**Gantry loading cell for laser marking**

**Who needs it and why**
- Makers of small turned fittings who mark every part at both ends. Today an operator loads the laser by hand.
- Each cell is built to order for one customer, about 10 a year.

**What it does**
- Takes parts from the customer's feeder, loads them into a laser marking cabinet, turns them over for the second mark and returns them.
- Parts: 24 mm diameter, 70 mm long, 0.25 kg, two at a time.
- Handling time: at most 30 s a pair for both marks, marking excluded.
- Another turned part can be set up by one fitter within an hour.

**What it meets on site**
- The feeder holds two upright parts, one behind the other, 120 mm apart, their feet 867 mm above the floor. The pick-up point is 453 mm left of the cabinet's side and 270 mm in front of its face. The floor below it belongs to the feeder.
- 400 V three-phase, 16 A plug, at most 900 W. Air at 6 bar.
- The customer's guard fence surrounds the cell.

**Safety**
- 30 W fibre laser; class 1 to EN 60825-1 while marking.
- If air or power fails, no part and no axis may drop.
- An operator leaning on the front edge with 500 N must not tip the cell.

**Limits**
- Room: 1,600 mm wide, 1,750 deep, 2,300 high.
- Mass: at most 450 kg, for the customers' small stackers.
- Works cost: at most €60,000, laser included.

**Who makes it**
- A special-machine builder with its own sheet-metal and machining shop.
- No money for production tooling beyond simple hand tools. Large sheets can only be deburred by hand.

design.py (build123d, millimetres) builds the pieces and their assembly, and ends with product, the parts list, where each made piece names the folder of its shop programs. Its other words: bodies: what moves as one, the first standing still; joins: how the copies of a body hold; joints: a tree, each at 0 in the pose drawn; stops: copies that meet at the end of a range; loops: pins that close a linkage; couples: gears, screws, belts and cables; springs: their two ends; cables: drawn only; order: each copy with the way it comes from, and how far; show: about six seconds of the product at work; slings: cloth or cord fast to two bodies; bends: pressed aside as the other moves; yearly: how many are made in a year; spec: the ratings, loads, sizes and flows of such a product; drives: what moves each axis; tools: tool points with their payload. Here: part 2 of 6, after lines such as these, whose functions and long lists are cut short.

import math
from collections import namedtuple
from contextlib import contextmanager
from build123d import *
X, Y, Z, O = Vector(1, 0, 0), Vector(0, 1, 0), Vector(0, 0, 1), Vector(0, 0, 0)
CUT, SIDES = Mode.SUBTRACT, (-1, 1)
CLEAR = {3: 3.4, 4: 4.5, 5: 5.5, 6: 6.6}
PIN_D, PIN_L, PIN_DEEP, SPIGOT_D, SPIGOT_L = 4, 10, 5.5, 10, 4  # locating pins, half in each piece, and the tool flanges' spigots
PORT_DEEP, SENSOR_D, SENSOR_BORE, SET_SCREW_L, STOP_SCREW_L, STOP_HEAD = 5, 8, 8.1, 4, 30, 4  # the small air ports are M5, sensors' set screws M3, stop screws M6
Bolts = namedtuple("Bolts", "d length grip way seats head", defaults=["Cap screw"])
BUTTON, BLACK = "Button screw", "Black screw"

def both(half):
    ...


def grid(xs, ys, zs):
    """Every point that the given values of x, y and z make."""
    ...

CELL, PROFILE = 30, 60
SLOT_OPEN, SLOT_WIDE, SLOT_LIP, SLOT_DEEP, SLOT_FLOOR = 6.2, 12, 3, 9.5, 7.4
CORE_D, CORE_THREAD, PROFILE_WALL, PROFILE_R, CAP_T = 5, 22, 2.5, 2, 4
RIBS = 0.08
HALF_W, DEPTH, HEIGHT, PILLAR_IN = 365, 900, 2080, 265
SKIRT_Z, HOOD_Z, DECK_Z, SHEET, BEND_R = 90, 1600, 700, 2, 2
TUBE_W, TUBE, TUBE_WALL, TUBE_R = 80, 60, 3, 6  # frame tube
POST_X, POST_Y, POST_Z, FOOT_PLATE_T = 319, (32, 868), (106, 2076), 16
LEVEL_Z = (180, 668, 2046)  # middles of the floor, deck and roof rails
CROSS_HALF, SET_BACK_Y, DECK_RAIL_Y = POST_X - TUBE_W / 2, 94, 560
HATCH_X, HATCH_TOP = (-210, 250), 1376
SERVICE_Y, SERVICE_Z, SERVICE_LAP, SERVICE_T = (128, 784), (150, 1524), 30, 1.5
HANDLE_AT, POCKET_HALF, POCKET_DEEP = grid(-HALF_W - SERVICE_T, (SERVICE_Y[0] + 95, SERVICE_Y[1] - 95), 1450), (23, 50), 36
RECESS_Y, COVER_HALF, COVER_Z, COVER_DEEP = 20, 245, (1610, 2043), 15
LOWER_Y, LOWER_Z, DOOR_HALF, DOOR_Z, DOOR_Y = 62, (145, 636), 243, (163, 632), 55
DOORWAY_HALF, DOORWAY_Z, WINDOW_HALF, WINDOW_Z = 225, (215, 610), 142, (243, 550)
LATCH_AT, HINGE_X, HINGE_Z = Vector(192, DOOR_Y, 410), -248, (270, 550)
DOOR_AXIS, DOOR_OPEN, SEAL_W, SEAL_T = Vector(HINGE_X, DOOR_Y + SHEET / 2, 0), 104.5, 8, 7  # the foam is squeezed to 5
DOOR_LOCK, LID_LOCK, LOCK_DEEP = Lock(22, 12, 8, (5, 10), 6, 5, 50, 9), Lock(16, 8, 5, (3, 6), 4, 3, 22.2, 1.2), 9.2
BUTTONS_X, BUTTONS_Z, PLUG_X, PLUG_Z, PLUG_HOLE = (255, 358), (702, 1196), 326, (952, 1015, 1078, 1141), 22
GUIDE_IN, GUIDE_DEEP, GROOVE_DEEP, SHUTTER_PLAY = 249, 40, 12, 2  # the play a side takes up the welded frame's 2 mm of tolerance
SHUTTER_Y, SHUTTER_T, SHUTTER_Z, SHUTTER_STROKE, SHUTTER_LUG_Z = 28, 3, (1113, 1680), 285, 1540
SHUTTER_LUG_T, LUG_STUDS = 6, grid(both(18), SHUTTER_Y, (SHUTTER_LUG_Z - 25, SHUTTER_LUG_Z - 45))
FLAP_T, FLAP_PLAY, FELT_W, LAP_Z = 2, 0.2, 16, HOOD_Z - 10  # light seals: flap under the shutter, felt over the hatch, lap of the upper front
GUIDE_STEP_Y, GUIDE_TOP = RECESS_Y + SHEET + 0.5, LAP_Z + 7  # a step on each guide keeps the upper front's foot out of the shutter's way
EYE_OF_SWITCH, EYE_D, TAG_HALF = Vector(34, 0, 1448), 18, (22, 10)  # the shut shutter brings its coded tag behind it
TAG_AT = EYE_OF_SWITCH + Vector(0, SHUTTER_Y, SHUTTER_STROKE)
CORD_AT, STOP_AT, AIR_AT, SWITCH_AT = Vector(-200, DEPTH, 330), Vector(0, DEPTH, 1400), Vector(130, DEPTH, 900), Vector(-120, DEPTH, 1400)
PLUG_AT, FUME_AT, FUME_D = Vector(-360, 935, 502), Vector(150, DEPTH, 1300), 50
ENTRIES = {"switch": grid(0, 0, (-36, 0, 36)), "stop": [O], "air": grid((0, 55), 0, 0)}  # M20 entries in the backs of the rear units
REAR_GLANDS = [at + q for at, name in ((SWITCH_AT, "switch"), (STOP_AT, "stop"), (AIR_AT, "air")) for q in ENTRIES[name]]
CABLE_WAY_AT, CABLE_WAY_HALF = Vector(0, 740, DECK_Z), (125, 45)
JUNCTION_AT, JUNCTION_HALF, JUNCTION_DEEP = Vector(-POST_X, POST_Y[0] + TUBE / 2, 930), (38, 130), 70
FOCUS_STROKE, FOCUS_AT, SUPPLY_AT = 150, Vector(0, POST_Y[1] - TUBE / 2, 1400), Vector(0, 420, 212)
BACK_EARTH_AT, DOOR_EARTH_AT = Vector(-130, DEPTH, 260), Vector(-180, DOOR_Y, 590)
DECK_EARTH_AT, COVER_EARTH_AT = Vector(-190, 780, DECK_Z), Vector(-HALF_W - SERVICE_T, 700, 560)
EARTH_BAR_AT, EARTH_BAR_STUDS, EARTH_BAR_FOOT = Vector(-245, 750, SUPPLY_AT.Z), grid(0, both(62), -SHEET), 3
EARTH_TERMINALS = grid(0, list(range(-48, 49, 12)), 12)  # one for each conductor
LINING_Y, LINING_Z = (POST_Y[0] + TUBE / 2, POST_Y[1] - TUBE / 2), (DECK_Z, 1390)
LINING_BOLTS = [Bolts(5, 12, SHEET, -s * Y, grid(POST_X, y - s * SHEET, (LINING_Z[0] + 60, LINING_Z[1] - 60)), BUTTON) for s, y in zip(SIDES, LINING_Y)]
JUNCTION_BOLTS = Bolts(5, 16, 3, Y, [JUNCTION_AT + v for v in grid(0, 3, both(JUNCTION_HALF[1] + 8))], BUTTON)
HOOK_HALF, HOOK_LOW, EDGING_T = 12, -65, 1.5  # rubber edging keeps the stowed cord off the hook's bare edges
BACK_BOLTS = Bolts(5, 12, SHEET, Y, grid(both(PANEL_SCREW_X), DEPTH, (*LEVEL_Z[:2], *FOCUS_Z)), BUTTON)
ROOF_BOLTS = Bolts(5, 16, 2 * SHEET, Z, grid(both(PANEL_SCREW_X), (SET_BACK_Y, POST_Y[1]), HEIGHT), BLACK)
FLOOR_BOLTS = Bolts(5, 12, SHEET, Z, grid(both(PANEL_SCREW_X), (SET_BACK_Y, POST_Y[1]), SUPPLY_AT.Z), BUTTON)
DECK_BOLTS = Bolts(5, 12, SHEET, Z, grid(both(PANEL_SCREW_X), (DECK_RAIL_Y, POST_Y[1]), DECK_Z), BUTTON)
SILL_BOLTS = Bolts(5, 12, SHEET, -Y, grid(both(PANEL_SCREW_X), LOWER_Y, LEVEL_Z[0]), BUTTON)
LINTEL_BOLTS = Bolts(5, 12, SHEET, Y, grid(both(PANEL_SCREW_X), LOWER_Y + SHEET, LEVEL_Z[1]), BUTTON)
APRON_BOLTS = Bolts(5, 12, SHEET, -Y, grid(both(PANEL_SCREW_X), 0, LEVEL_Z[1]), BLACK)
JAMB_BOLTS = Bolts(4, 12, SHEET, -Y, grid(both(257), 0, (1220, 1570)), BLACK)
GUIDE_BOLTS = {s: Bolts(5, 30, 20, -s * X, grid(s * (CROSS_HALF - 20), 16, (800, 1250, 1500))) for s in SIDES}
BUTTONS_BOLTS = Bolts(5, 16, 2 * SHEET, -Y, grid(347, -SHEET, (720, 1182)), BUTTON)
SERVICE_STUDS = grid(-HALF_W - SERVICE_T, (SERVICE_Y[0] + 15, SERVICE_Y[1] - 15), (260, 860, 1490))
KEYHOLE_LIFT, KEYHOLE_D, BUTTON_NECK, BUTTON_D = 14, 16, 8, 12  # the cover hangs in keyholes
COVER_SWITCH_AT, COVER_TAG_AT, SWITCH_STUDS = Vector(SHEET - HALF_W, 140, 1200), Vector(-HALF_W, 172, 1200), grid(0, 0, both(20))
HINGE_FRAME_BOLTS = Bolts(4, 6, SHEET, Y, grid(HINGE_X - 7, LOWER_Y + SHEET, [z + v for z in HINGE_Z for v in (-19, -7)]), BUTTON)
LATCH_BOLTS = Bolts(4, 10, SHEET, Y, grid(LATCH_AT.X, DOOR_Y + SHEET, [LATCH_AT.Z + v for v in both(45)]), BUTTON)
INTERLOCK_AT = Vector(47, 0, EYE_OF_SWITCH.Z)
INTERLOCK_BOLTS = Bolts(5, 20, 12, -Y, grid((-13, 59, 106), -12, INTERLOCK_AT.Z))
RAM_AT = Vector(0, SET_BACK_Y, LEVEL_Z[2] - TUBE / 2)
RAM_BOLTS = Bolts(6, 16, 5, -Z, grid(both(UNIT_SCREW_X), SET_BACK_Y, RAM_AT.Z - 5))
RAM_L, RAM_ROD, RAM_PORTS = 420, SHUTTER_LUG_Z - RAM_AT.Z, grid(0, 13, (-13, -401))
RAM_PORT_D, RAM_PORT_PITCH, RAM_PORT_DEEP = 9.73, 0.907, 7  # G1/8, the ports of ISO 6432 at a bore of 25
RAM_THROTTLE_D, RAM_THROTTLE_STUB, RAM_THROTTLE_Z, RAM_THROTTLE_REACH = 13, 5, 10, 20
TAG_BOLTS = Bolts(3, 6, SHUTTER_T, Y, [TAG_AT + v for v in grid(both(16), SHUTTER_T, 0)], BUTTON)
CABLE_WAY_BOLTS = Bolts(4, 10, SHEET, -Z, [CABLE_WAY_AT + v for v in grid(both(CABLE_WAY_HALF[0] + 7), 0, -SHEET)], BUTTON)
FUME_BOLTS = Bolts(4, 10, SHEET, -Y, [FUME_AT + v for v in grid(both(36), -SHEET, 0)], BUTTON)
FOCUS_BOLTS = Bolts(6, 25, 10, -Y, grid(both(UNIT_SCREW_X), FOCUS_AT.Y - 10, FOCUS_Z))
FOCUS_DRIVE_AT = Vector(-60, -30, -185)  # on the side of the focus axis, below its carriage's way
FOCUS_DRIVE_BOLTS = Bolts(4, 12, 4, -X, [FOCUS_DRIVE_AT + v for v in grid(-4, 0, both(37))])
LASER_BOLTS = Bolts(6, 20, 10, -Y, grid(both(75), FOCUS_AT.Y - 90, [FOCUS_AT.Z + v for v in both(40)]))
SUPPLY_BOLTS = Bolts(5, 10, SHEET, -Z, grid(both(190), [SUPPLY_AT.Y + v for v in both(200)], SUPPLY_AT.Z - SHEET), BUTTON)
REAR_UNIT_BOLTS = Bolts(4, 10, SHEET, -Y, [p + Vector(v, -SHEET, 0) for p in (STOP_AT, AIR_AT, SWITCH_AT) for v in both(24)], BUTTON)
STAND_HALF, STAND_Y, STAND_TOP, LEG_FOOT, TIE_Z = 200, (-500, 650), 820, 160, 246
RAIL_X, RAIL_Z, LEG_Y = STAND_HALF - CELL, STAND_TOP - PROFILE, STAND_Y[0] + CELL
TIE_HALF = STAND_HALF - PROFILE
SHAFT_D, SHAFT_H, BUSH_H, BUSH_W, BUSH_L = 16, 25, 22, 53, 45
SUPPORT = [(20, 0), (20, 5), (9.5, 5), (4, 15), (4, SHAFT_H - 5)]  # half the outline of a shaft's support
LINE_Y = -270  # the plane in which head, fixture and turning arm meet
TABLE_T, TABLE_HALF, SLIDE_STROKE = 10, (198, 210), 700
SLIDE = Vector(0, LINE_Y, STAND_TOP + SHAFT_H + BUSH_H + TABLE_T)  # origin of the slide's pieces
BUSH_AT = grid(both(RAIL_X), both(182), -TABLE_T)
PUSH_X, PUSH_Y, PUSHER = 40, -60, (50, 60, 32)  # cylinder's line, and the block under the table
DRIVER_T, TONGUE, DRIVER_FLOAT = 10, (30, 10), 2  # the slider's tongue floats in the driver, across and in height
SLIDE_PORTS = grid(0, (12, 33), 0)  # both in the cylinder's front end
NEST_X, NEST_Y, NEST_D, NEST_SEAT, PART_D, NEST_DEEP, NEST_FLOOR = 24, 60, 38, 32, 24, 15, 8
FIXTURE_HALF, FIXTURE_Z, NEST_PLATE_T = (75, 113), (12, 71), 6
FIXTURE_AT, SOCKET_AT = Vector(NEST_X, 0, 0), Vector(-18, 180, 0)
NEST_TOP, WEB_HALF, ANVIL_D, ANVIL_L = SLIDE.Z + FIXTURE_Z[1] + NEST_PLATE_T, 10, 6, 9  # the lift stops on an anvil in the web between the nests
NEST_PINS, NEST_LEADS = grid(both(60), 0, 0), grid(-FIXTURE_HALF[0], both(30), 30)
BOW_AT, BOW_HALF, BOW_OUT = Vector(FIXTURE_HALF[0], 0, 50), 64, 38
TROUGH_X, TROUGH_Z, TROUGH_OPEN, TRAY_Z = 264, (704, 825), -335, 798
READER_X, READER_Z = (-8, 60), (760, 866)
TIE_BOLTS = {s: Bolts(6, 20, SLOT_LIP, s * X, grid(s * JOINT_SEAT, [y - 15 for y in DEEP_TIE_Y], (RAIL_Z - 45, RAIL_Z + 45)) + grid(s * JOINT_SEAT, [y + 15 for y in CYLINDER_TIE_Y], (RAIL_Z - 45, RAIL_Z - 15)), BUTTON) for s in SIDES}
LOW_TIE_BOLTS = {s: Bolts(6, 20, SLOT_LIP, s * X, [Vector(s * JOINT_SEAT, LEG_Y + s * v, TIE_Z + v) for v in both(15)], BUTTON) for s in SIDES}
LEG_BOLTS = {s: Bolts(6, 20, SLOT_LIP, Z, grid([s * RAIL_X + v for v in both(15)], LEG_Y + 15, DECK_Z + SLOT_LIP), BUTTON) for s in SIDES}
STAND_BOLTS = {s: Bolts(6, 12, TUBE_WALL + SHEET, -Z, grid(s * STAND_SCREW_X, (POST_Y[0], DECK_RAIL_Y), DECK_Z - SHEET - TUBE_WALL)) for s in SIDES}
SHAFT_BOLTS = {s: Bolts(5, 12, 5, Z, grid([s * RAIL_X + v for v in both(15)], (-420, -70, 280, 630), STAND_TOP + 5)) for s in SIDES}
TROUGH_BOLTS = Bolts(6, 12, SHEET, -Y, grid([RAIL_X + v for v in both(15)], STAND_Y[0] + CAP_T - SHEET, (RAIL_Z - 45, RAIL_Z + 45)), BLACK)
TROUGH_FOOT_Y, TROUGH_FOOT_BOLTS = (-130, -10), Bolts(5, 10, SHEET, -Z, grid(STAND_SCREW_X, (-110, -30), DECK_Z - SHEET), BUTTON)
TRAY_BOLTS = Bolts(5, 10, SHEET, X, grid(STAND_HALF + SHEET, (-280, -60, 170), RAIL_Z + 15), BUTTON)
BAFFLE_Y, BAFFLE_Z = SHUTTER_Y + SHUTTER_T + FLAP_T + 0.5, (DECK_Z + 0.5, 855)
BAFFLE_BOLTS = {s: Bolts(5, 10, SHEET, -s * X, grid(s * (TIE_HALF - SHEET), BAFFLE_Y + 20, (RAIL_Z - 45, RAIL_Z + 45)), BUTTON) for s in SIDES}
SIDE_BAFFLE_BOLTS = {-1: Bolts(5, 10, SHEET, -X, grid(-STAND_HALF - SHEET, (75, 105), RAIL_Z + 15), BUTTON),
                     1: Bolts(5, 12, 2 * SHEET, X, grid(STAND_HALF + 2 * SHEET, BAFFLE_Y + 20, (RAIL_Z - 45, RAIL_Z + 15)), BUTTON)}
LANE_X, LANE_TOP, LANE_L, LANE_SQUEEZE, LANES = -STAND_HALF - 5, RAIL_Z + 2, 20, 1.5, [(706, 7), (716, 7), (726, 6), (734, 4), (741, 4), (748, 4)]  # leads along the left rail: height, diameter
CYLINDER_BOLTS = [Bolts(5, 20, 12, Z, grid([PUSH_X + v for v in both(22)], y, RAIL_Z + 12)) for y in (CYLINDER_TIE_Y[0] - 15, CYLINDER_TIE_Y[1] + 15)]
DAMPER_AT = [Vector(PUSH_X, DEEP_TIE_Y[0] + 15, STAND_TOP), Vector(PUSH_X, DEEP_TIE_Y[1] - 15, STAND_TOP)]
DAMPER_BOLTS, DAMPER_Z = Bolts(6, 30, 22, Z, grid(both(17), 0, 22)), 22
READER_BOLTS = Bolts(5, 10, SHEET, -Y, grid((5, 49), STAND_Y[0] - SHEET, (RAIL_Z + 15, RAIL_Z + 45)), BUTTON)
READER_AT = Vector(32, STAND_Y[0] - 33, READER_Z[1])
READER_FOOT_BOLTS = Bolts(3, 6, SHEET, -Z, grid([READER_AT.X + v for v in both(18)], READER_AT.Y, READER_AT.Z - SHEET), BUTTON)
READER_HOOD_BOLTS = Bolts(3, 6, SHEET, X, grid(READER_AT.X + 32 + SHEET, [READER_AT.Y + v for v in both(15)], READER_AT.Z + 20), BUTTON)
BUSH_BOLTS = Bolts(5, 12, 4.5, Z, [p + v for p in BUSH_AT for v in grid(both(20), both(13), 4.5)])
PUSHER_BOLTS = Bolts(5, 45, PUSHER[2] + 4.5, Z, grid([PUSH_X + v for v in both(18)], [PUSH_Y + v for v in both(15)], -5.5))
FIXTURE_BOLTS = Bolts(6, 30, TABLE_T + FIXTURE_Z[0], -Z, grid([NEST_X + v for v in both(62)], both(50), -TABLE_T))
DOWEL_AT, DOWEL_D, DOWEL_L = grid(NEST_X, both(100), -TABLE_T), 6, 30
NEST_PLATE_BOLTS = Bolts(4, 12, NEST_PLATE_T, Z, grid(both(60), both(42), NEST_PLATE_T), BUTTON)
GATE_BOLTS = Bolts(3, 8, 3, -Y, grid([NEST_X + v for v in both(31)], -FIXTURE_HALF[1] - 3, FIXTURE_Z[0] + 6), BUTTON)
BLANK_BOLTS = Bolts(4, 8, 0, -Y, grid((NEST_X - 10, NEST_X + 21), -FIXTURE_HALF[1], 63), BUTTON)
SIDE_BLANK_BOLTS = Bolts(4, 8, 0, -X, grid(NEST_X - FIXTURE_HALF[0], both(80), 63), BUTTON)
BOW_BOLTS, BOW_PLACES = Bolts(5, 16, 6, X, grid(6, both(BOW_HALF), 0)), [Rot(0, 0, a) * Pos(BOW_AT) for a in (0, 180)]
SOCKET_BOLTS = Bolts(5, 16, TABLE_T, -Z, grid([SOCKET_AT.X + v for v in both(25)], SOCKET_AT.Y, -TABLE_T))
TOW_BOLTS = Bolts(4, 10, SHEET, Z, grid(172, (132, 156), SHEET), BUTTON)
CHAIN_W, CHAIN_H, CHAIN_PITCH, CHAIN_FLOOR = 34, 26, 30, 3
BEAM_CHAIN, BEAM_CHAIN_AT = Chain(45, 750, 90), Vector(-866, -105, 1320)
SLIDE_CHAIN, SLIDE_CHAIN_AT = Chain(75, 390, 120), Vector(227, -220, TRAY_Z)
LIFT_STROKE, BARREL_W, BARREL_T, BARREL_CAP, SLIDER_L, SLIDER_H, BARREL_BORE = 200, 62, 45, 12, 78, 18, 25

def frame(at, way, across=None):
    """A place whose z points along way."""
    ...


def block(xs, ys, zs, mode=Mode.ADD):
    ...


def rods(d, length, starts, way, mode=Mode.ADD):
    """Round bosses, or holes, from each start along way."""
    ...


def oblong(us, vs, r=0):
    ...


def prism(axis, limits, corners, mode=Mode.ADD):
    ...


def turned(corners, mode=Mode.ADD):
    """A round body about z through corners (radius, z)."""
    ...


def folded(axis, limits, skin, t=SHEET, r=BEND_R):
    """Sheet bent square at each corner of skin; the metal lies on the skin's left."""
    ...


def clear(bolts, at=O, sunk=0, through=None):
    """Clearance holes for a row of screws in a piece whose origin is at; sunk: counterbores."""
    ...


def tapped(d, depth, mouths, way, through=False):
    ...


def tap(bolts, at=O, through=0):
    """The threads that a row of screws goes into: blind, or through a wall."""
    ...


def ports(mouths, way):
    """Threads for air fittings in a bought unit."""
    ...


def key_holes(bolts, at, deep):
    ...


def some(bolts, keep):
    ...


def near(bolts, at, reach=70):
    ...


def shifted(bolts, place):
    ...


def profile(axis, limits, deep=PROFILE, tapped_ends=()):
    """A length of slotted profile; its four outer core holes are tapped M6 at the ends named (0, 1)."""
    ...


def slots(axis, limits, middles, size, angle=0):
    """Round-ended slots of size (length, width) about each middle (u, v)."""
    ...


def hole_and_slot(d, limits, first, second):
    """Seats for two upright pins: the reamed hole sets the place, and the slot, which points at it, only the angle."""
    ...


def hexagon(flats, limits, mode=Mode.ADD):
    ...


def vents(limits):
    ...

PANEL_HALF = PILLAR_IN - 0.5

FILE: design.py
def make_back_panel():
    with BuildPart() as p:
        folded(X, both(PANEL_HALF), [(DEPTH, LOWER_Z[0]), (DEPTH, HEIGHT - SHEET), (DEPTH - TUBE - SHEET, HEIGHT - SHEET)])
        for bolts in (BACK_BOLTS, ROOF_BOLTS, REAR_UNIT_BOLTS, FUME_BOLTS):
            clear(bolts)
        rods(20.5, SHEET, [CORD_AT, *REAR_GLANDS], -Y, CUT)
        rods(FUME_D - 4, SHEET, [FUME_AT], -Y, CUT)
        rods(5, SHEET, [BACK_EARTH_AT], -Y, CUT)
        slots(Y, (DEPTH - SHEET, DEPTH), [(x, z) for x in (-50, 50, 150) for z in range(400, 560, 16)], (80, 6))
    return p.part


def make_front_plate():
    """The flange along its top closes the step back to the upper front."""
    with BuildPart() as p:
        folded(X, both(PANEL_HALF), [(RECESS_Y - 0.2, HOOD_Z - 0.5), (0, HOOD_Z - 0.5), (0, LEVEL_Z[1] - TUBE / 2)])
        prism(Y, (0, SHEET), oblong(HATCH_X, (DECK_Z - 1, HATCH_TOP), 1), CUT)
        clear(APRON_BOLTS)
        slots(Y, (0, SHEET), [(q.X, q.Z) for q in JAMB_BOLTS.seats], (CLEAR[4] + 2 * SHUTTER_PLAY, CLEAR[4]))
        clear(INTERLOCK_BOLTS, through=12 + SHEET)
        rods(EYE_D + 1, SHEET, [EYE_OF_SWITCH], Y, CUT)
    return p.part


def make_button_panel():
    with BuildPart() as p:
        prism(Y, (-SHEET, 0), oblong(BUTTONS_X, BUTTONS_Z, 12))
        rods(PLUG_HOLE, SHEET, grid(PLUG_X, 0, PLUG_Z), -Y, CUT)
        clear(BUTTONS_BOLTS)
    return p.part


def make_lower_front():
    with BuildPart() as p:
        folded(Z, LOWER_Z, [(PILLAR_IN, SHEET), (PILLAR_IN, LOWER_Y + SHEET), (-PILLAR_IN, LOWER_Y + SHEET), (-PILLAR_IN, SHEET)])
        prism(Y, (LOWER_Y, LOWER_Y + SHEET), oblong(both(DOOR_HALF), (LOWER_Z[1], DECK_Z - 8)))
        prism(Y, (LOWER_Y, LOWER_Y + SHEET), oblong(both(DOORWAY_HALF), DOORWAY_Z, 6), CUT)
        for bolts in (SILL_BOLTS, LINTEL_BOLTS, HINGE_FRAME_BOLTS):
            clear(bolts)
    return p.part


def make_door():
    with BuildPart() as p:
        prism(Y, (DOOR_Y, DOOR_Y + SHEET), oblong(both(DOOR_HALF), DOOR_Z, 2))
        prism(Y, (DOOR_Y, DOOR_Y + SHEET), oblong(both(WINDOW_HALF), WINDOW_Z, 22), CUT)
        rods(DOOR_LOCK.barrel + 0.5, SHEET, [LATCH_AT], Y, CUT)
        rods(5, SHEET, [DOOR_EARTH_AT], Y, CUT)
        clear(LATCH_BOLTS)
    return p.part


def make_door_pane():
    with BuildPart() as p:
        prism(Y, (DOOR_Y + SHEET, DOOR_Y + SHEET + 3), oblong(both(WINDOW_HALF + 15), (WINDOW_Z[0] - 15, WINDOW_Z[1] + 15), 30))
    return p.part


def make_service_cover():
    with BuildPart() as p:
        limits = (-HALF_W - SERVICE_T, -HALF_W)
        prism(X, limits, oblong(SERVICE_Y, SERVICE_Z, 3))
        vents(limits)
        rods(5, SERVICE_T, SERVICE_STUDS + [COVER_EARTH_AT], X, CUT)
        rods(5, SERVICE_T, [COVER_TAG_AT + q for q in SWITCH_STUDS], -X, CUT)
        for q in HANDLE_AT:
            prism(X, limits, oblong(*[[c + v for v in both(half + 0.2)] for c, half in zip((q.Y, q.Z), POCKET_HALF)], 6), CUT)
    return p.part


def make_deck():
    with BuildPart() as p:
        prism(Z, (DECK_Z - SHEET, DECK_Z), oblong(both(CROSS_HALF - 1), (SHEET, DEPTH - 3), 2))
        prism(Z, (DECK_Z - SHEET, DECK_Z), oblong(both(CABLE_WAY_HALF[0]), [CABLE_WAY_AT.Y + v for v in both(CABLE_WAY_HALF[1])], 10), CUT)
        clear(CABLE_WAY_BOLTS)
        clear(DECK_BOLTS)
        rods(5, SHEET, [DECK_EARTH_AT], -Z, CUT)
        for s in SIDES:
            clear(STAND_BOLTS[s])
    return p.part


def make_lining():
    """The dark wall of the marking room; it takes stray light."""
    with BuildPart() as p:
        (front, back), x = LINING_Y, POST_X + 26
        folded(Z, LINING_Z, [(POST_X - 14, front), (x, front), (x, back), (PILLAR_IN - 25, back)])
        for bolts in LINING_BOLTS:
            clear(bolts)
    return p.part


def make_floor():
    with BuildPart() as p:
        prism(Z, (SUPPLY_AT.Z - SHEET, SUPPLY_AT.Z), oblong(both(CROSS_HALF - 1), (LOWER_Y + 3, DEPTH - 3), 2))
        clear(FLOOR_BOLTS)
        clear(SUPPLY_BOLTS)
        rods(5, SHEET, [EARTH_BAR_AT + q for q in EARTH_BAR_STUDS], Z, CUT)
    return p.part


def shutter_guide(side):
    with BuildPart() as p:
        block((side * GUIDE_IN, side * CROSS_HALF), (SHEET, SHEET + GUIDE_DEEP), (DECK_Z + 0.5, GUIDE_TOP))
        block((side * GUIDE_IN, side * CROSS_HALF), (SHEET, GUIDE_STEP_Y), (LAP_Z - 0.5, GUIDE_TOP), CUT)
        block((side * GUIDE_IN, side * (GUIDE_IN + GROOVE_DEEP)), (SHUTTER_Y - 0.5, SHUTTER_Y + SHUTTER_T + 0.5), (DECK_Z, HOOD_Z), CUT)
        clear(GUIDE_BOLTS[side], sunk=10)
        tap(some(JAMB_BOLTS, lambda q: q.X * side > 0))
    return p.part


def make_left_guide():
    return shutter_guide(-1)


def make_right_guide():
    return shutter_guide(1)


def make_shutter():
    with BuildPart() as p:
        prism(Y, (SHUTTER_Y, SHUTTER_Y + SHUTTER_T), oblong(both(GUIDE_IN + GROOVE_DEEP - SHUTTER_PLAY), SHUTTER_Z, 3))
        for x in both(RAIL_X):  # notches for the slide's shafts
            prism(Y, (SHUTTER_Y, SHUTTER_Y + SHUTTER_T), oblong((x - 10, x + 10), (SHUTTER_Z[0] - 5, SHUTTER_Z[0] + 29), 2), CUT)
        prism(Y, (SHUTTER_Y, SHUTTER_Y + SHUTTER_T), oblong([TAG_AT.X + v for v in both(TAG_HALF[0] + 4)], (SHUTTER_Z[1] - 10, TAG_AT.Z + TAG_HALF[1] + 4), 3))
        rods(5, SHUTTER_T, LUG_STUDS, Y, CUT)  # flush studs, so that the face passes the felt
        clear(TAG_BOLTS)
    return p.part


def make_shutter_flap():
    """Black rubber on the shutter's back. Shut, it lies before the baffles, and closes round rails, shafts, cylinder and chain tray."""
    with BuildPart() as p:
        limits, up = (SHUTTER_Y + SHUTTER_T, SHUTTER_Y + SHUTTER_T + FLAP_T), SHUTTER_STROKE + FLAP_PLAY
        prism(Y, limits, oblong(both(GUIDE_IN - FLAP_PLAY), (TRAY_Z + up, SHUTTER_Z[0] + 45)))
        prism(Y, limits, oblong([PUSH_X + v for v in both(BARREL_W / 2 + FLAP_PLAY)], (RAIL_Z + up, RAIL_Z + BARREL_T + up)), CUT)
        half = [(CELL, -CELL), (CELL, 0), *SUPPORT]
        for x in both(RAIL_X):  # its lips bend past the shafts, and close under them
            prism(Y, limits, [(x + s * (u + FLAP_PLAY), STAND_TOP + up + v) for s in SIDES for u, v in half[::s]], CUT)
            rods(SHAFT_D + 2 * FLAP_PLAY, FLAP_T, [Vector(x, limits[0], STAND_TOP + SHAFT_H + SHUTTER_STROKE)], Y, CUT)
    return p.part


def make_shutter_lug():
    with BuildPart() as p:
        back, t = SHUTTER_Y + SHUTTER_T, SHUTTER_LUG_T
        folded(X, both(30), [(SET_BACK_Y + 18, SHUTTER_LUG_Z), (back, SHUTTER_LUG_Z), (back, SHUTTER_LUG_Z - 58)], t, t)
        rods(CLEAR[5], SHUTTER_T + t, LUG_STUDS, Y, CUT)
        slots(Z, (SHUTTER_LUG_Z - t, SHUTTER_LUG_Z), [(0, SET_BACK_Y + 20)], (50.5, 10.5), 90)  # the rod comes in from behind
    return p.part


# Bought for the cabinet
def make_shutter_cylinder():  # ISO 6432, bore 25, with a rear flange
    with BuildPart() as p:
        turned([(0, 0), (15, 0), (15, -22), (13.25, -22), (13.25, 30 - RAM_L), (15, 30 - RAM_L), (15, 12 - RAM_L), (11, 12 - RAM_L), (11, -RAM_L), (5.05, -RAM_L), (5.05, -110 - SHUTTER_STROKE), (12.5, -110 - SHUTTER_STROKE), (12.5, -90), (0, -90)])
        prism(Z, (-5, 0), oblong(both(35), both(20), 5))
        clear(RAM_BOLTS, RAM_AT)
        rods(RAM_THROTTLE_D + 0.5, 2, RAM_PORTS, Y, CUT)  # spot faces
        rods(RAM_PORT_D, RAM_PORT_DEEP, RAM_PORTS, -Y, CUT)
    return p.part


def make_shutter_throttle():  # swivelling, G1/8; its tube leaves along +x
    with BuildPart() as p:
        stub, r = RAM_PORT_D / 2, RAM_THROTTLE_D / 2
        turned([(0, -RAM_THROTTLE_STUB), (stub, -RAM_THROTTLE_STUB), (stub, 0), (r, 0), (r, 19), (4.5, 19), (4.5, 28, 1), (0, 28)])
        rods(9, RAM_THROTTLE_REACH, [Z * RAM_THROTTLE_Z], X)
        rods(4.2, RAM_THROTTLE_REACH, [Z * RAM_THROTTLE_Z], X, CUT)
        rods(5, RAM_THROTTLE_STUB + RAM_THROTTLE_Z, [-Z * RAM_THROTTLE_STUB], Z, CUT)
    return p.part


def make_shutter_rod():  # with its self-aligning coupler
    with BuildPart() as p:
        coupler = [(5, 45), (13, 45), (13, 18), (8.5, 18), (8.5, 0), (5, 0), (5, -20), (0, -20)]
        turned([(0, -90), (12.45, -90), (12.45, -110), (5, -110)] + [(r, RAM_ROD + z) for r, z in coupler])
    return p.part


def make_hatch_felt():  # the shutter wipes along it
    with BuildPart() as p:
        block(both(GUIDE_IN - FLAP_PLAY), (SHEET, SHUTTER_Y), (HATCH_TOP + 1, HATCH_TOP + 1 + FELT_W))
    return p.part


def make_rod_nut():
    with BuildPart() as p:
        hexagon(16, (0, 8.4))
        rods(10, 8.4, [O], Z, CUT)
    return p.part


def make_foot_stud():
    with BuildPart() as p:
        turned([(0, 12), (9, 12), (9, 24), (6, 24), (6, 34), (8, 34), (8, 135), (7, 136), (0, 136)])
        hexagon(22, (32, 42))
    return p.part


def make_foot_base():
    with BuildPart() as p:
        turned([(0, 0), (42, 0), (42, 9, 3), (18, 24), (15, 30), (6.1, 30), (6.1, 24.1), (9.1, 24.1), (9.1, 12), (0, 12)])
        rods(9, 30, [Vector(s * 21, -s * 21, 0) for s in SIDES], Z, CUT)  # for floor anchors
    return p.part


def grommet(hole, d, high, panel, bore):
    """Its inner lip snaps out behind the panel."""
    with BuildPart() as p:
        lip = hole / 2 + 1
        turned([(bore / 2, -panel - 1.5), (hole / 2, -panel - 1.5), (lip, -panel), (hole / 2, -panel), (hole / 2, 0), (d / 2, 0), (d / 2, high, 2), (bore / 2, high)])
    return p.part


def make_small_grommet():
    return grommet(16, 26, 8, SHEET + TUBE_WALL, 12)


def make_large_grommet():
    return grommet(22, 34, 10, SHEET + TUBE_WALL, 18)


def make_blanking_plug():
    return grommet(PLUG_HOLE, 30, 3, SHEET, 0)


def make_cover_button():  # its nose finds the keyhole from 6 aside
    with BuildPart() as p:
        turned([(2.5, 0), (BUTTON_NECK / 2, 0), (BUTTON_NECK / 2, SHEET + 0.5), (BUTTON_D / 2, SHEET + 1), (BUTTON_D / 2, 7), (1.5, 18), (0, 18), (0, 12), (2.5, 12)])
    return p.part


def make_cover_switch():  # switch and tag have the same case
    with BuildPart() as p:
        prism(X, (0, 5), oblong(both(12), both(28), 3))
        prism(X, (5, 10), oblong(both(12), both(13), 1))
        rods(CLEAR[5], 5, SWITCH_STUDS, X, CUT)
    return p.part


def make_handle():
    """A closed pocket that snaps into the cover. The fingers go up behind the lip at its top."""
    with BuildPart() as p:
        y, z = POCKET_HALF
        prism(X, (-2, 0), oblong(both(y + 3), both(z + 3), 9))
        prism(X, (0, POCKET_DEEP), oblong(both(y), both(z), 6))
        for s in SIDES:
            prism(Z, both(15), [(SERVICE_T, s * y), (SERVICE_T, s * (y + 0.7)), (SERVICE_T + 4, s * y)])
        prism(X, (0, POCKET_DEEP - 1.5), oblong(both(y - 1.5), both(z - 1.5), 4.5), CUT)
        prism(X, (-2, 0), oblong(both(y - 1.5), (1.5 - z, z - 12), 4.5), CUT)
    return p.part


def make_earth_bar():
    with BuildPart() as p:
        prism(Z, (0, EARTH_BAR_FOOT), oblong(both(6), both(70), 2))
        block(both(6), both(55), (0, EARTH_TERMINALS[0].Z))
        rods(6, 4, [q + Vector(6, 0, -5) for q in EARTH_TERMINALS], X)  # clamping screws
        rods(4, 9, EARTH_TERMINALS, -Z, CUT)
        rods(CLEAR[5], SHEET + EARTH_BAR_FOOT, EARTH_BAR_STUDS, Z, CUT)
    return p.part


def make_door_hinge():  # leaf, lower knuckle and pin; origin on the axis
    with BuildPart() as p:
        block((-12, 0), (SHEET / 2, LOWER_Y - DOOR_AXIS.Y), (-25, 0))
        turned([(0, -25), (4, -25), (4, 0), (2.5, 0), (2.5, 25.2), (4, 25.2), (4, 27), (0, 27)])
        tap(near(HINGE_FRAME_BOLTS, DOOR_AXIS + Z * HINGE_Z[0]), DOOR_AXIS + Z * HINGE_Z[0], through=5)
    return p.part


def make_door_hinge_wing():
    with BuildPart() as p:
        block((0, 9.5), (SHEET / 2, 4), (0.1, 25.1))
        rods(8, 25, [Z * 0.1], Z)
        rods(5.1, 26, [O], Z, CUT)
    return p.part


def make_door_seal():
    with BuildPart() as p:
        for out, mode in ((3 + SEAL_W, Mode.ADD), (3, CUT)):
            prism(Y, (LOWER_Y - SEAL_T + 0.2, LOWER_Y), oblong(both(DOORWAY_HALF + out), (DOORWAY_Z[0] - out, DOORWAY_Z[1] + out), 6 + out), mode)
    return p.part


def lock_barrel(lock, top):
    """Along z, from the door's outer face. Its end is cut back so that the tongue, which lies along y, has a quarter turn."""
    r, end = lock.barrel / 2, 0.1 - LOCK_DEEP
    rods(lock.barrel, LOCK_DEEP + lock.t, [O], -Z)
    rods(lock.spindle + 0.1, top - end, [Z * end], Z, CUT)
    rods(2 * lock.half + 3.4, lock.t + 1, [Z * end], -Z, CUT)
    block((-r, lock.half), (-lock.half, r), (end - lock.t - 1, end), CUT)


def lock_spindle(lock, top):
    rods(lock.spindle, top + LOCK_DEEP, [Z * top], -Z)
    block(both(lock.square / 2), both(lock.square / 2), (0.2 - LOCK_DEEP - lock.t, -LOCK_DEEP))
    tapped(lock.screw[0], lock.screw[1] + 2, [Z * (0.2 - LOCK_DEEP - lock.t)], Z, through=True)


def lock_tongue(lock):
    with BuildPart() as p:
        limits = (-LOCK_DEEP - lock.t, -LOCK_DEEP)
        ramp = [(lock.half, limits[0]), (lock.half, -LOCK_DEEP - lock.t / 2), (lock.half / 3, -LOCK_DEEP)]  # it draws the door against its seal
        prism(Y, (0, lock.reach), ramp + [(-u, v) for u, v in ramp[::-1]])
        turned([(0, limits[0]), (lock.reach, limits[0]), (lock.reach, -LOCK_DEEP - lock.t / 2), (lock.reach - lock.tip, -LOCK_DEEP), (0, -LOCK_DEEP)], Mode.INTERSECT)
        rods(2 * lock.half + 3, lock.t, [Z * limits[0]], Z)
        block(both(lock.square / 2 + 0.03), both(lock.square / 2 + 0.03), limits, CUT)
    return p.part


def tongue_screw(lock):
    return Bolts(*lock.screw, 0.2, -Z, [-Z * (LOCK_DEEP + lock.t)], BUTTON)


LATCH = frame(LATCH_AT, -Y, -Z)


def make_door_latch():
    with BuildPart() as p:
        prism(Z, (0, 14), oblong(both(60), both(17), 14))
        lock_barrel(DOOR_LOCK, 14)
        tap(shifted(LATCH_BOLTS, LATCH.inverse()))
    return p.part


def make_latch_handle():
    with BuildPart() as p:
        prism(Z, (14.1, 20), oblong((-52, 28), both(10), 8))
        lock_spindle(DOOR_LOCK, 14.1)
    return p.part


def make_latch_tongue():
    return lock_tongue(DOOR_LOCK)


def make_latch_barrel():
    with BuildPart() as p:
        prism(Z, (14, 19), oblong((30, 55), both(8), 3))
    return p.part


def make_interlock():
    with BuildPart() as p:
        prism(Y, (-12, 0), oblong(both(72), both(12), 3))
        rods(EYE_D, RECESS_Y, [EYE_OF_SWITCH - INTERLOCK_AT], Y)
        clear(INTERLOCK_BOLTS, INTERLOCK_AT)
    return p.part


def make_shutter_tag():
    with BuildPart() as p:
        prism(Y, (-4, 0), oblong(both(TAG_HALF[0]), both(TAG_HALF[1]), 3))
        tap(TAG_BOLTS, TAG_AT, through=4)
    return p.part


def make_cable_way():  # its bristles are left out
    with BuildPart() as p:
        x, y = CABLE_WAY_HALF
        prism(Z, (0, 12), oblong(both(x + 14), both(y + 8), 6))
        prism(Z, (-SHEET, 0), oblong(both(x - 0.4), both(y - 0.4), 10))
        prism(Z, (-SHEET, 12), oblong(both(x - 3), both(y - 3), 7), CUT)
        tap(CABLE_WAY_BOLTS, CABLE_WAY_AT, through=12)
    return p.part


def make_fume_port():  # for the hose of the extractor; its elbow is a light trap
    with BuildPart() as p:
        r, spigot = FUME_D / 2, Vector(0, 37, -23)
        prism(Y, (0, 10), oblong(both(45), both(32), 10))
        prism(X, both(r + 2), oblong((10, 64), both(r + 2), 2))
        rods(FUME_D, 40, [spigot], -Z)
        block(both(r - 1), (13, 61), both(r - 1), CUT)
        rods(FUME_D - 4, 13, [O], Y, CUT)
        rods(FUME_D - 4, 40, [spigot], -Z, CUT)
        tap(FUME_BOLTS, FUME_AT, through=10)
    return p.part

def make_focus_axis():  # lead screw table with its motor
    with BuildPart() as p:
        block(both(60), (-10, 0), both(270))
        block(both(60), (-60, -10), both(230))
        block(both(28), (-66, -10), (270, 350))
        block(both(12), (-50, 0), (230, 270))
        for s in SIDES:
            block((s * 50, s * 60), (-50, -40), both(60 + FOCUS_STROKE / 2), CUT)
        clear(FOCUS_BOLTS, FOCUS_AT)
        tap(FOCUS_DRIVE_BOLTS)
    return p.part


def make_focus_drive():
    with BuildPart() as p:
        prism(X, (-4, 0), oblong(both(25), both(43), 2))
        prism(X, (-24, -4), oblong(both(25), both(30), 2))
        clear(FOCUS_DRIVE_BOLTS, FOCUS_DRIVE_AT)
    return p.part


def make_focus_carriage():
    with BuildPart() as p:
        block(both(85), (-80, -30), both(60))
        block(both(60.1), (-60.1, -30), both(60), CUT)
        for s in SIDES:
            block((s * 50.1, s * 61), (-49.9, -40.1), both(60))
        tap(LASER_BOLTS, FOCUS_AT)
    return p.part


LENS_Y = LINE_Y + SLIDE_STROKE - FOCUS_AT.Y


def make_laser_head():  # fibre marking head with scanner and F-theta lens
    with BuildPart() as p:
        block(both(85), (-90, -80), both(60))
        prism(X, both(55), oblong((LENS_Y + 60, -90), both(55), 6))
        prism(X, both(60), oblong((LENS_Y - 60, LENS_Y + 60), (-60, 70), 8))
        rods(90, 50, [Vector(0, LENS_Y, -60)], -Z)
        clear(LASER_BOLTS, FOCUS_AT)
    return p.part


def make_laser_supply():  # 19 inch, 4 units high
    with BuildPart() as p:
        prism(Y, both(240), oblong(both(215), (0, 177), 4))
        slots(Y, (-240, -237), [(x, 88) for x in range(-180, 0, 14)], (120, 6), 90)
        tap(SUPPLY_BOLTS, SUPPLY_AT)
    return p.part


def make_junction_box():
    with BuildPart() as p:
        prism(Y, (0, JUNCTION_DEEP), oblong(both(JUNCTION_HALF[0]), both(JUNCTION_HALF[1]), 6))
        prism(Y, (0, 3), oblong(both(10), both(JUNCTION_HALF[1] + 16), 4))
        clear(JUNCTION_BOLTS, JUNCTION_AT)
    return p.part


def rear_box(half_x, half_z, deep, entries):
    prism(Y, (0, deep), oblong(both(half_x), both(half_z), 6))
    rods(4, 10, grid(both(24), 0, 0), Y, CUT)
    rods(20, 10, entries, Y, CUT)


def make_stop_box():
    with BuildPart() as p:
        rear_box(34, 34, 55, ENTRIES["stop"])
    return p.part


def make_stop_button():
    with BuildPart() as p:
        turned([(0, 0), (14, 0), (14, 18), (20, 20), (20, 30, 5), (0, 33)])
    return p.part


def make_main_switch():
    with BuildPart() as p:
        rear_box(40, 55, 60, ENTRIES["switch"])
        rods(50, 8, [Y * 60], Y)
        block(both(6), (68, 88), both(28))
    return p.part


def make_air_unit():
    with BuildPart() as p:
        rear_box(75, 25, 50, ENTRIES["air"])
        rods(38, 90, [Vector(-45, 25, -25)], -Z)  # filter bowl
        rods(32, 45, [Vector(-45, 25, 25)], Z)  # regulator knob
        rods(40, 20, [Vector(-45, 50, 0)], Y)  # gauge
        block((-12, 18), (10, 40), (25, 75))  # dump valve's coil
        block((35, 65), (10, 40), (25, 60))  # pressure switch
    return p.part


def make_mains_plug():  # IEC 60309, 16 A, five poles; origin at its cord grip
    with BuildPart() as p:
        turned([(0, 0), (12, 0), (21, -10, 4), (21, -38), (23, -38), (23, -43), (20, -43), (21, -88), (26, -92), (26, -100), (0, -100)])
    return p.part


def make_plug_sleeve():
    with BuildPart() as p:
        turned([(0, -100), (21, -100), (20, -136), (18, -136), (18, -104), (0, -104)])
    return p.part


def make_cord_hook():
    with BuildPart() as p:
        folded(X, both(HOOK_HALF), [(0, 15), (0, HOOK_LOW), (70, HOOK_LOW), (70, -25)], 3, 3)
        rods(CLEAR[5], 3, [O], Y, CUT)
    return p.part


def make_hook_edging():  # along y; origin in the middle of the sheet's edge
    with BuildPart() as p:
        prism(Y, both(28), oblong((-8, EDGING_T), both(1.5 + EDGING_T), 1))
        block((-8, 0), both(28), both(1.5), CUT)
    return p.part


# ======================================================================== stand and slide
def stand_rail(side):
    at = Vector(side * RAIL_X, 0, RAIL_Z)
    with BuildPart() as p:
        profile(Y, (STAND_Y[0] + CAP_T, STAND_Y[1]), 2 * PROFILE, tapped_ends=[0] if side > 0 else [])
        key_holes(TIE_BOLTS[side], at, PROFILE)
        key_holes(LEG_BOLTS[side], at, 2 * PROFILE)
    return p.part


def make_left_stand_rail():
    return stand_rail(-1)


def make_right_stand_rail():
    return stand_rail(1)


def make_leg():
    with BuildPart() as p:
        profile(Z, (LEG_FOOT + 2 * CAP_T, DECK_Z), tapped_ends=[1])
        key_holes(LOW_TIE_BOLTS[1], Vector(RAIL_X, LEG_Y, 0), PROFILE)
    return p.part


def make_tie():
    with BuildPart() as p:
        profile(X, both(TIE_HALF), tapped_ends=[0, 1])
    return p.part


def make_deep_tie():
    with BuildPart() as p:
        profile(X, both(TIE_HALF), 2 * PROFILE, tapped_ends=[0, 1])
    return p.part


def make_cable_cover():
    """Side, top and front in one sheet; the slide's chain rises through its top."""
    with BuildPart() as p:
        front, bend = STAND_Y[0] + CAP_T - SHEET, SHEET + BEND_R
        folded(Y, (front + bend, -3), [(TROUGH_X, TROUGH_Z[0]), (TROUGH_X, TROUGH_Z[1]), (STAND_HALF + 1, TROUGH_Z[1])])
        folded(Z, (TROUGH_Z[0], TROUGH_Z[1] - bend - 1), [(TIE_HALF + 0.5, front), (TROUGH_X, front), (TROUGH_X, front + 2 * bend)])
        prism(Z, (TROUGH_Z[1] - SHEET, TROUGH_Z[1]), oblong((STAND_HALF - 10, HATCH_X[1]), (TROUGH_OPEN, 10), 4), CUT)
        folded(Y, TROUGH_FOOT_Y, [(RAIL_X, DECK_Z - SHEET), (TROUGH_X, DECK_Z - SHEET), (TROUGH_X, TROUGH_Z[0])])  # a foot under the rail holds its rear end
        clear(TROUGH_BOLTS)
        clear(TROUGH_FOOT_BOLTS)
    return p.part


def make_chain_tray():
    with BuildPart() as p:
        folded(Y, (TROUGH_OPEN + 25, 190), [(HATCH_X[1] - 2, TRAY_Z), (STAND_HALF, TRAY_Z), (STAND_HALF, BAFFLE_Z[0])])
        clear(TRAY_BOLTS)
        clear(SIDE_BAFFLE_BOLTS[1])
        clear(SLIDE_CHAIN_BOLTS[0], through=CHAIN_FLOOR + SHEET)
    return p.part


def make_baffle():  # the three baffles close the hatch below the shut shutter
    with BuildPart() as p:
        folded(Z, BAFFLE_Z, [(-TIE_HALF, BAFFLE_Y + 32), (-TIE_HALF, BAFFLE_Y), (TIE_HALF, BAFFLE_Y), (TIE_HALF, BAFFLE_Y + 32)])
        prism(Y, (BAFFLE_Y, BAFFLE_Y + SHEET), oblong([PUSH_X + v for v in both(BARREL_W / 2 + 0.5)], (RAIL_Z - 0.5, BAFFLE_Z[1] + 5), 1), CUT)  # for the cylinder
        for s in SIDES:
            clear(BAFFLE_BOLTS[s])
    return p.part


def make_left_baffle():  # its lower flange presses the cable seal against the rail
    with BuildPart() as p:
        folded(Z, (LANE_TOP, BAFFLE_Z[1]), [(0.5 - GUIDE_IN, BAFFLE_Y), (-STAND_HALF, BAFFLE_Y), (-STAND_HALF, 117)])
        folded(Z, (BAFFLE_Z[0], LANE_TOP - SHEET), [(0.5 - GUIDE_IN, BAFFLE_Y), (HATCH_X[0], BAFFLE_Y), (HATCH_X[0], BAFFLE_Y + LANE_L + 2)])
        block((0.5 - GUIDE_IN, HATCH_X[0] - SHEET - BEND_R), (BAFFLE_Y, BAFFLE_Y + SHEET), (LANE_TOP - SHEET, LANE_TOP))
        clear(SIDE_BAFFLE_BOLTS[-1])
    return p.part


def make_right_baffle():  # under the chain tray
    with BuildPart() as p:
        x, top = STAND_HALF + SHEET, TRAY_Z - SHEET - 0.2
        folded(Z, (BAFFLE_Z[0], top - BEND_R), [(x, BAFFLE_Y + 32), (x, BAFFLE_Y), (GUIDE_IN - 0.5, BAFFLE_Y)])
        block((x + SHEET + BEND_R + 1, GUIDE_IN - 0.5), (BAFFLE_Y, BAFFLE_Y + SHEET), (top - BEND_R, top))
        clear(SIDE_BAFFLE_BOLTS[1])
    return p.part


def make_reader_bracket():
    with BuildPart() as p:
        folded(X, READER_X, [(STAND_Y[0], READER_Z[0]), (STAND_Y[0], READER_Z[1]), (STAND_Y[0] - 60, READER_Z[1])])
        clear(READER_BOLTS)
        clear(READER_FOOT_BOLTS)
    return p.part


def make_reader_hood():
    with BuildPart() as p:
        folded(Y, both(29), [(34, 0), (34, 52), (-36, 52)], SHEET, 4)
        prism(Z, (50, 52), oblong(both(20), both(14), 2), CUT)
        clear(READER_HOOD_BOLTS, READER_AT)
    return p.part


def make_damper_holder():
    with BuildPart() as p:
        prism(Y, both(8), oblong(both(26), (0, 36)))
        clear(DAMPER_BOLTS, sunk=14)
        tapped(10, 16, [Vector(0, -8, DAMPER_Z)], Y, through=True)
    return p.part


def make_table():
    with BuildPart() as p:
        prism(Z, (-TABLE_T, 0), oblong(both(TABLE_HALF[0]), both(TABLE_HALF[1]), 2))
        clear(BUSH_BOLTS, sunk=6)
        clear(PUSHER_BOLTS, sunk=6)
        clear(FIXTURE_BOLTS)
        clear(SOCKET_BOLTS)
        tap(TOW_BOLTS, through=TABLE_T)
        rods(DOWEL_D, TABLE_T, DOWEL_AT, Z, CUT)
    return p.part


PUSHER_AT = Vector(PUSH_X, PUSH_Y, -TABLE_T)


def make_pusher():
    with BuildPart() as p:
        prism(Z, (-PUSHER[2], 0), oblong(both(PUSHER[0] / 2), both(PUSHER[1] / 2), 2))
        clear(PUSHER_BOLTS, PUSHER_AT)
    return p.part


def make_fixture_base():
    with BuildPart() as p:
        prism(Z, (0, FIXTURE_Z[0]), oblong(both(FIXTURE_HALF[0]), both(FIXTURE_HALF[1] + 4), 2))
        clear(FIXTURE_BOLTS, FIXTURE_AT)
        hole_and_slot(DOWEL_D, (0, FIXTURE_Z[0]), *[q - FIXTURE_AT for q in DOWEL_AT])
    return p.part


NEST_AT = grid(NEST_X, both(NEST_Y), FIXTURE_Z[1])


def make_fixture_block():
    with BuildPart() as p:
        top = Z * FIXTURE_Z[1]
        prism(Z, FIXTURE_Z, oblong(both(FIXTURE_HALF[0]), both(FIXTURE_HALF[1]), 2))
        for s in SIDES:  # room for the nests and their sensors
            prism(Z, FIXTURE_Z, oblong(both(50), (s * WEB_HALF, s * 90), 12), CUT)
        tap(FIXTURE_BOLTS, FIXTURE_AT)
        hole_and_slot(DOWEL_D, (FIXTURE_Z[0], DOWEL_L - TABLE_T + 2), *[q - FIXTURE_AT for q in DOWEL_AT])
        rods(ANVIL_D, ANVIL_L + 1, [top], -Z, CUT)
        for q in NEST_AT:
            tap(NEST_PLATE_BOLTS, FIXTURE_AT - q)
            rods(PIN_D, PIN_DEEP, [q - FIXTURE_AT + v for v in NEST_PINS], -Z, CUT)
        for bolts in (GATE_BOLTS, BLANK_BOLTS, SIDE_BLANK_BOLTS):
            tap(bolts, FIXTURE_AT)
        for place in BOW_PLACES:
            tap(shifted(BOW_BOLTS, place))
        rods(12, 25, NEST_LEADS, X, CUT)
    return p.part


def make_nest_plate():
    with BuildPart() as p:
        prism(Z, (0, NEST_PLATE_T), oblong(both(FIXTURE_HALF[0]), both(FIXTURE_HALF[1] - NEST_Y), 2))
        rods(NEST_SEAT, NEST_PLATE_T, [O], Z, CUT)
        rods(NEST_D + 0.2, 2, [Z * NEST_PLATE_T], -Z, CUT)
        slots(Z, (NEST_PLATE_T - 2, NEST_PLATE_T), [(0, 0)], (60, 10))  # relief across the seat
        clear(NEST_PLATE_BOLTS)
        hole_and_slot(PIN_D, (0, NEST_PLATE_T), *NEST_PINS)
    return p.part


def make_nest():
    """Pressed into its plate, 0.07 tight. A sensor looks up through its floor."""
    with BuildPart() as p:
        seat, bore, floor = NEST_SEAT / 2 + 0.035, PART_D / 2 + 0.1, -NEST_DEEP - NEST_FLOOR
        turned([(4, floor), (seat - 0.5, floor), (seat, floor + 0.5), (seat, -2), (NEST_D / 2, -2), (NEST_D / 2, 0), (bore + 1, 0), (bore, -1), (bore, -NEST_DEEP), (4, -NEST_DEEP)])
    return p.part


def make_name_strip():
    with BuildPart() as p:
        prism(Y, (-FIXTURE_HALF[1] - 3, -FIXTURE_HALF[1]), oblong(both(36), (FIXTURE_Z[0], FIXTURE_Z[0] + 12), 1))
        clear(GATE_BOLTS, FIXTURE_AT)
    return p.part


def make_tow_bracket():
    with BuildPart() as p:
        top = SLIDE_CHAIN_AT.Z + 2 * SLIDE_CHAIN.radius - SLIDE.Z
        folded(Y, (122, 170), [(160, 0), (196, 0), (196, top - SHEET), (HATCH_X[1] - 5, top - SHEET)])
        clear(TOW_BOLTS)
        clear(SLIDE_CHAIN_BOLTS[1], SLIDE, through=CHAIN_FLOOR + SHEET)
    return p.part


# Bought for the stand
def end_cap(deep, thick):
    with BuildPart() as p:
        prism(Z, (0, thick), oblong(both(CELL), both(deep / 2), PROFILE_R))
        rods(CORE_D - 0.6, 8, grid(both(15), both(deep / 2 - 15), 0), -Z)
        rods(CORE_D + RIBS, 1.5, grid(both(15), both(deep / 2 - 15), (-1, -3.5, -6)), -Z)
    return p.part


def make_beam_cap():
    return end_cap(PROFILE, CAP_T)


def make_leg_cap():
    return end_cap(PROFILE, 2 * CAP_T)


def make_rail_cap():
    return end_cap(2 * PROFILE, CAP_T)


def make_slide_shaft():  # hardened shaft 16 h6 on a continuous support
    with BuildPart() as p:
        half = [(4, 4), (6, 0), *SUPPORT]
        prism(Y, (STAND_Y[0] + CAP_T, STAND_Y[1]), half + [(-u, v) for u, v in half[::-1]])
        rods(SHAFT_D, STAND_Y[1] - STAND_Y[0], [Vector(0, STAND_Y[0], SHAFT_H)], Y)
        clear(SHAFT_BOLTS[1], Vector(RAIL_X, 0, STAND_TOP))
    return p.part


def make_slide_bush():  # open linear set of size 16, European series: M5 holes on 40 x 26; origin on its top
    with BuildPart() as p:
        w, low = BUSH_W / 2, -BUSH_H - 11.5
        prism(Y, both(BUSH_L / 2), [(-w, 0), (-w, low + 4), (4 - w, low), (-7, low), (-5, -BUSH_H), (5, -BUSH_H), (7, low), (w - 4, low), (w, low + 4), (w, 0)])
        rods(SHAFT_D + 0.1, BUSH_L, [Vector(0, -BUSH_L / 2, -BUSH_H)], Y, CUT)
        for s in SIDES:
            rods(26, 1, [Vector(0, s * BUSH_L / 2, -BUSH_H)], -s * Y, CUT)
        tap(near(BUSH_BOLTS, BUSH_AT[0]), BUSH_AT[0])
    return p.part


def make_bush_wiper():
    with BuildPart() as p:
        rods(25.8, 1, [O], Y)
        rods(SHAFT_D + 0.1, 1, [O], Y, CUT)
        prism(Y, (0, 1), [(-7.3, -13), (-5, 0), (5, 0), (7.3, -13)], CUT)
    return p.part


def rodless_barrel(stroke):
    """Rodless cylinder along z; its slider runs on the +y face. Origin at the middle of the lower edge of the -y face."""
    length = stroke + SLIDER_L + 2 * BARREL_CAP
    prism(Z, (0, length), oblong(both(BARREL_W / 2), (0, BARREL_T), 1.5))
    rods(BARREL_BORE, stroke + SLIDER_L, [Vector(0, BARREL_T / 2, BARREL_CAP)], Z, CUT)
    block(both(3), (BARREL_T / 2, BARREL_T), (BARREL_CAP, length - BARREL_CAP), CUT)  # its sealing band is left out
    return length


def rodless_piston():
    """Yoke and piston, about the middle of their length."""
    block(both(2.9), (BARREL_T / 2, BARREL_T + 1), both(20))
    rods(BARREL_BORE - 0.1, SLIDER_L, [Vector(0, BARREL_T / 2, -SLIDER_L / 2)], Z)


SLIDE_BARREL = frame(Vector(PUSH_X, LINE_Y + PUSH_Y - SLIDER_L / 2 - BARREL_CAP, RAIL_Z), Y, -X)
SLIDE_SLIDER = SLIDE_BARREL * Pos(0, 0, BARREL_CAP + SLIDER_L / 2)


def make_slide_cylinder():
    with BuildPart() as p:
        rodless_barrel(SLIDE_STROKE)
        for bolts in CYLINDER_BOLTS:
            clear(shifted(bolts, SLIDE_BARREL.inverse()), sunk=BARREL_T)
        ports(SLIDE_PORTS, Z)
    return p.part


def make_slide_piston():  # it has no guide of its own: the table runs on its shafts alone
    with BuildPart() as p:
        top = BARREL_T + SLIDER_H
        block(both(PUSHER[0] / 2), (BARREL_T + 0.1, top), both(SLIDER_L / 2))
        block(both(TONGUE[0] / 2), (top, top + DRIVER_T), both(TONGUE[1] / 2))
        rodless_piston()
    return p.part


DRIVER_AT = PUSHER_AT - Z * PUSHER[2]


def make_slide_driver():
    with BuildPart() as p:
        prism(Z, (-DRIVER_T, 0), oblong(both(PUSHER[0] / 2), both(PUSHER[1] / 2 - 5), 2))
        block(both(TONGUE[0] / 2 + DRIVER_FLOAT), both(TONGUE[1] / 2 + 0.03), (-DRIVER_T, 0), CUT)
        tap(PUSHER_BOLTS, DRIVER_AT, through=DRIVER_T)
    return p.part


def make_slot_plug():  # stops a rail's slot at the hatch; along x, origin in the slot's mouth
    with BuildPart() as p:
        half = [(SLOT_OPEN / 2, 0), (SLOT_OPEN / 2, -SLOT_LIP), (SLOT_WIDE / 2, -SLOT_LIP), (SLOT_WIDE / 2, -7), (SLOT_FLOOR / 2, -SLOT_DEEP)]
        prism(X, both(7.5), half + [(-u, v) for u, v in half[::-1]])
    return p.part


def make_cable_seal():  # the left baffle squeezes it by an eighth
    with BuildPart() as p:
        limits = (BAFFLE_Y, BAFFLE_Y + LANE_L)
        block((HATCH_X[0] - LANE_SQUEEZE, -STAND_HALF), limits, (DECK_Z, LANE_TOP))
        for z, d in LANES:
            rods(d, LANE_L, [Vector(LANE_X, BAFFLE_Y, z)], Y, CUT)
    return p.part


def make_anvil():  # rest pad DIN 6321, shank n6
    with BuildPart() as p:
        r = ANVIL_D / 2 + 0.01
        turned([(0, -ANVIL_L), (r - 0.5, -ANVIL_L), (r, 1 - ANVIL_L), (r, 0), (5, 0), (5, NEST_PLATE_T - 0.5), (4.5, NEST_PLATE_T), (0, NEST_PLATE_T)])
    return p.part


def make_fixture_handle():
    with BuildPart() as p:
        outer, inner = BOW_HALF + 7, BOW_HALF - 7
        prism(Z, both(7), [(0, -outer), (BOW_OUT, -outer, 16), (BOW_OUT, outer, 16), (0, outer)])
        prism(Z, both(7), [(0, -inner), (BOW_OUT - 11, -inner, 6), (BOW_OUT - 11, inner, 6), (0, inner)], CUT)
        clear(BOW_BOLTS, sunk=BOW_OUT)
    return p.part


DAMPER_REACH, DAMPER_SEAT = LINE_Y + PUSH_Y - PUSHER[1] / 2 - DAMPER_AT[0].Y, 8


def make_damper():  # shock absorber M10 with its stop collar, drawn pressed in
    with BuildPart() as p:
        turned([(0, -12), (5, -12), (5, DAMPER_SEAT), (7.5, DAMPER_SEAT), (7.5, 12), (5, 12), (5, DAMPER_REACH - 14), (7, DAMPER_REACH - 14), (7, DAMPER_REACH), (0, DAMPER_REACH)])
    return p.part


def make_reader():
    with BuildPart() as p:
        prism(Y, both(26), oblong(both(32), (0, 48), 4))
        prism(Y, (-26, -24), oblong(both(26), (20, 42), 2), CUT)
        tap(READER_FOOT_BOLTS, READER_AT)
        tap(READER_HOOD_BOLTS, READER_AT)
    return p.part


def make_reader_window():
    with BuildPart() as p:
        prism(Z, (48, 49), oblong(both(18), both(12), 2))
    return p.part


def make_socket_base():  # multipole connector, size 10B
    with BuildPart() as p:
        prism(Z, (0, 88), oblong(both(37), both(21.5), 4))
        rods(9, 86, [Vector(-43, 0, 80)], X)  # latch pins
        tap(SOCKET_BOLTS, SOCKET_AT)
    return p.part


def make_socket_hood():
    with BuildPart() as p:
        prism(Y, both(21.5), [(-37, 88), (37, 88), (37, 126), (30, 150, 3), (-37, 150, 4)])
        block(both(37), both(22.5), (90, 96))
        rods(22, 1, [Vector(0, -21.5, 120)], -Y)
    return p.part


def gland_nut(d, high):
    hexagon(d, (0, high * 0.2))
    turned([(d * 0.24, 0), (d * 0.42, 0), (d * 0.42, high * 0.3), (d * 0.5, high * 0.3), (d * 0.5, high, d * 0.2), (d * 0.24, high)])
    hexagon(d, (high * 0.3, high * 0.7))
    rods(d * 0.48, high, [O], Z, CUT)


def make_socket_gland():
    with BuildPart() as p:
        gland_nut(23, 26)
    return p.part


def gland(thread, flats, high):
    with BuildPart() as p:
        gland_nut(flats, high)
        rods(thread, 9, [O], -Z)
        rods(flats * 0.48, 9, [O], -Z, CUT)
    return p.part


def make_gland():  # M20 x 1.5
    return gland(20, 29, 36)


def make_inlet_gland():  # M32 x 1.5, with a seal for two cables
    return gland(32, 38, 30)


def make_gland_locknut():
    with BuildPart() as p:
        hexagon(26, (0, 6))
        rods(20, 6, [O], Z, CUT)
    return p.part


def make_sensor():  # inductive, with a smooth barrel; origin on its face, which looks along z
    with BuildPart() as p:
        rods(SENSOR_D, 62, [-Z * 10], -Z)
    return p.part


def make_sensor_cap():
    with BuildPart() as p:
        turned([(0, -10), (3.2, -10), (3.2, 0, 0.8), (0, 0)])
    return p.part


def make_nest_sensor():
    with BuildPart() as p:
        rods(8, 30, [O], -Z)
    return p.part


def chain_bolts(chain, place, length):
    """The screws in the floor of the fixed and of the moving end link."""
    return [shifted(Bolts(length[k][0], length[k][1], CHAIN_FLOOR, Z, grid((run - 26, run - 8), 0, z + CHAIN_FLOOR), BLACK), place) for k, (run, z) in enumerate([(chain.lower, 0), (chain.upper, 2 * chain.radius)])]


BEAM_CHAIN_PLACE, SLIDE_CHAIN_PLACE = Pos(BEAM_CHAIN_AT), frame(SLIDE_CHAIN_AT, Z, Y)
BEAM_CHAIN_BOLTS = chain_bolts(BEAM_CHAIN, BEAM_CHAIN_PLACE, [(4, 10), (4, 12)])
SLIDE_CHAIN_BOLTS = chain_bolts(SLIDE_CHAIN, SLIDE_CHAIN_PLACE, [(4, 12), (4, 12)])
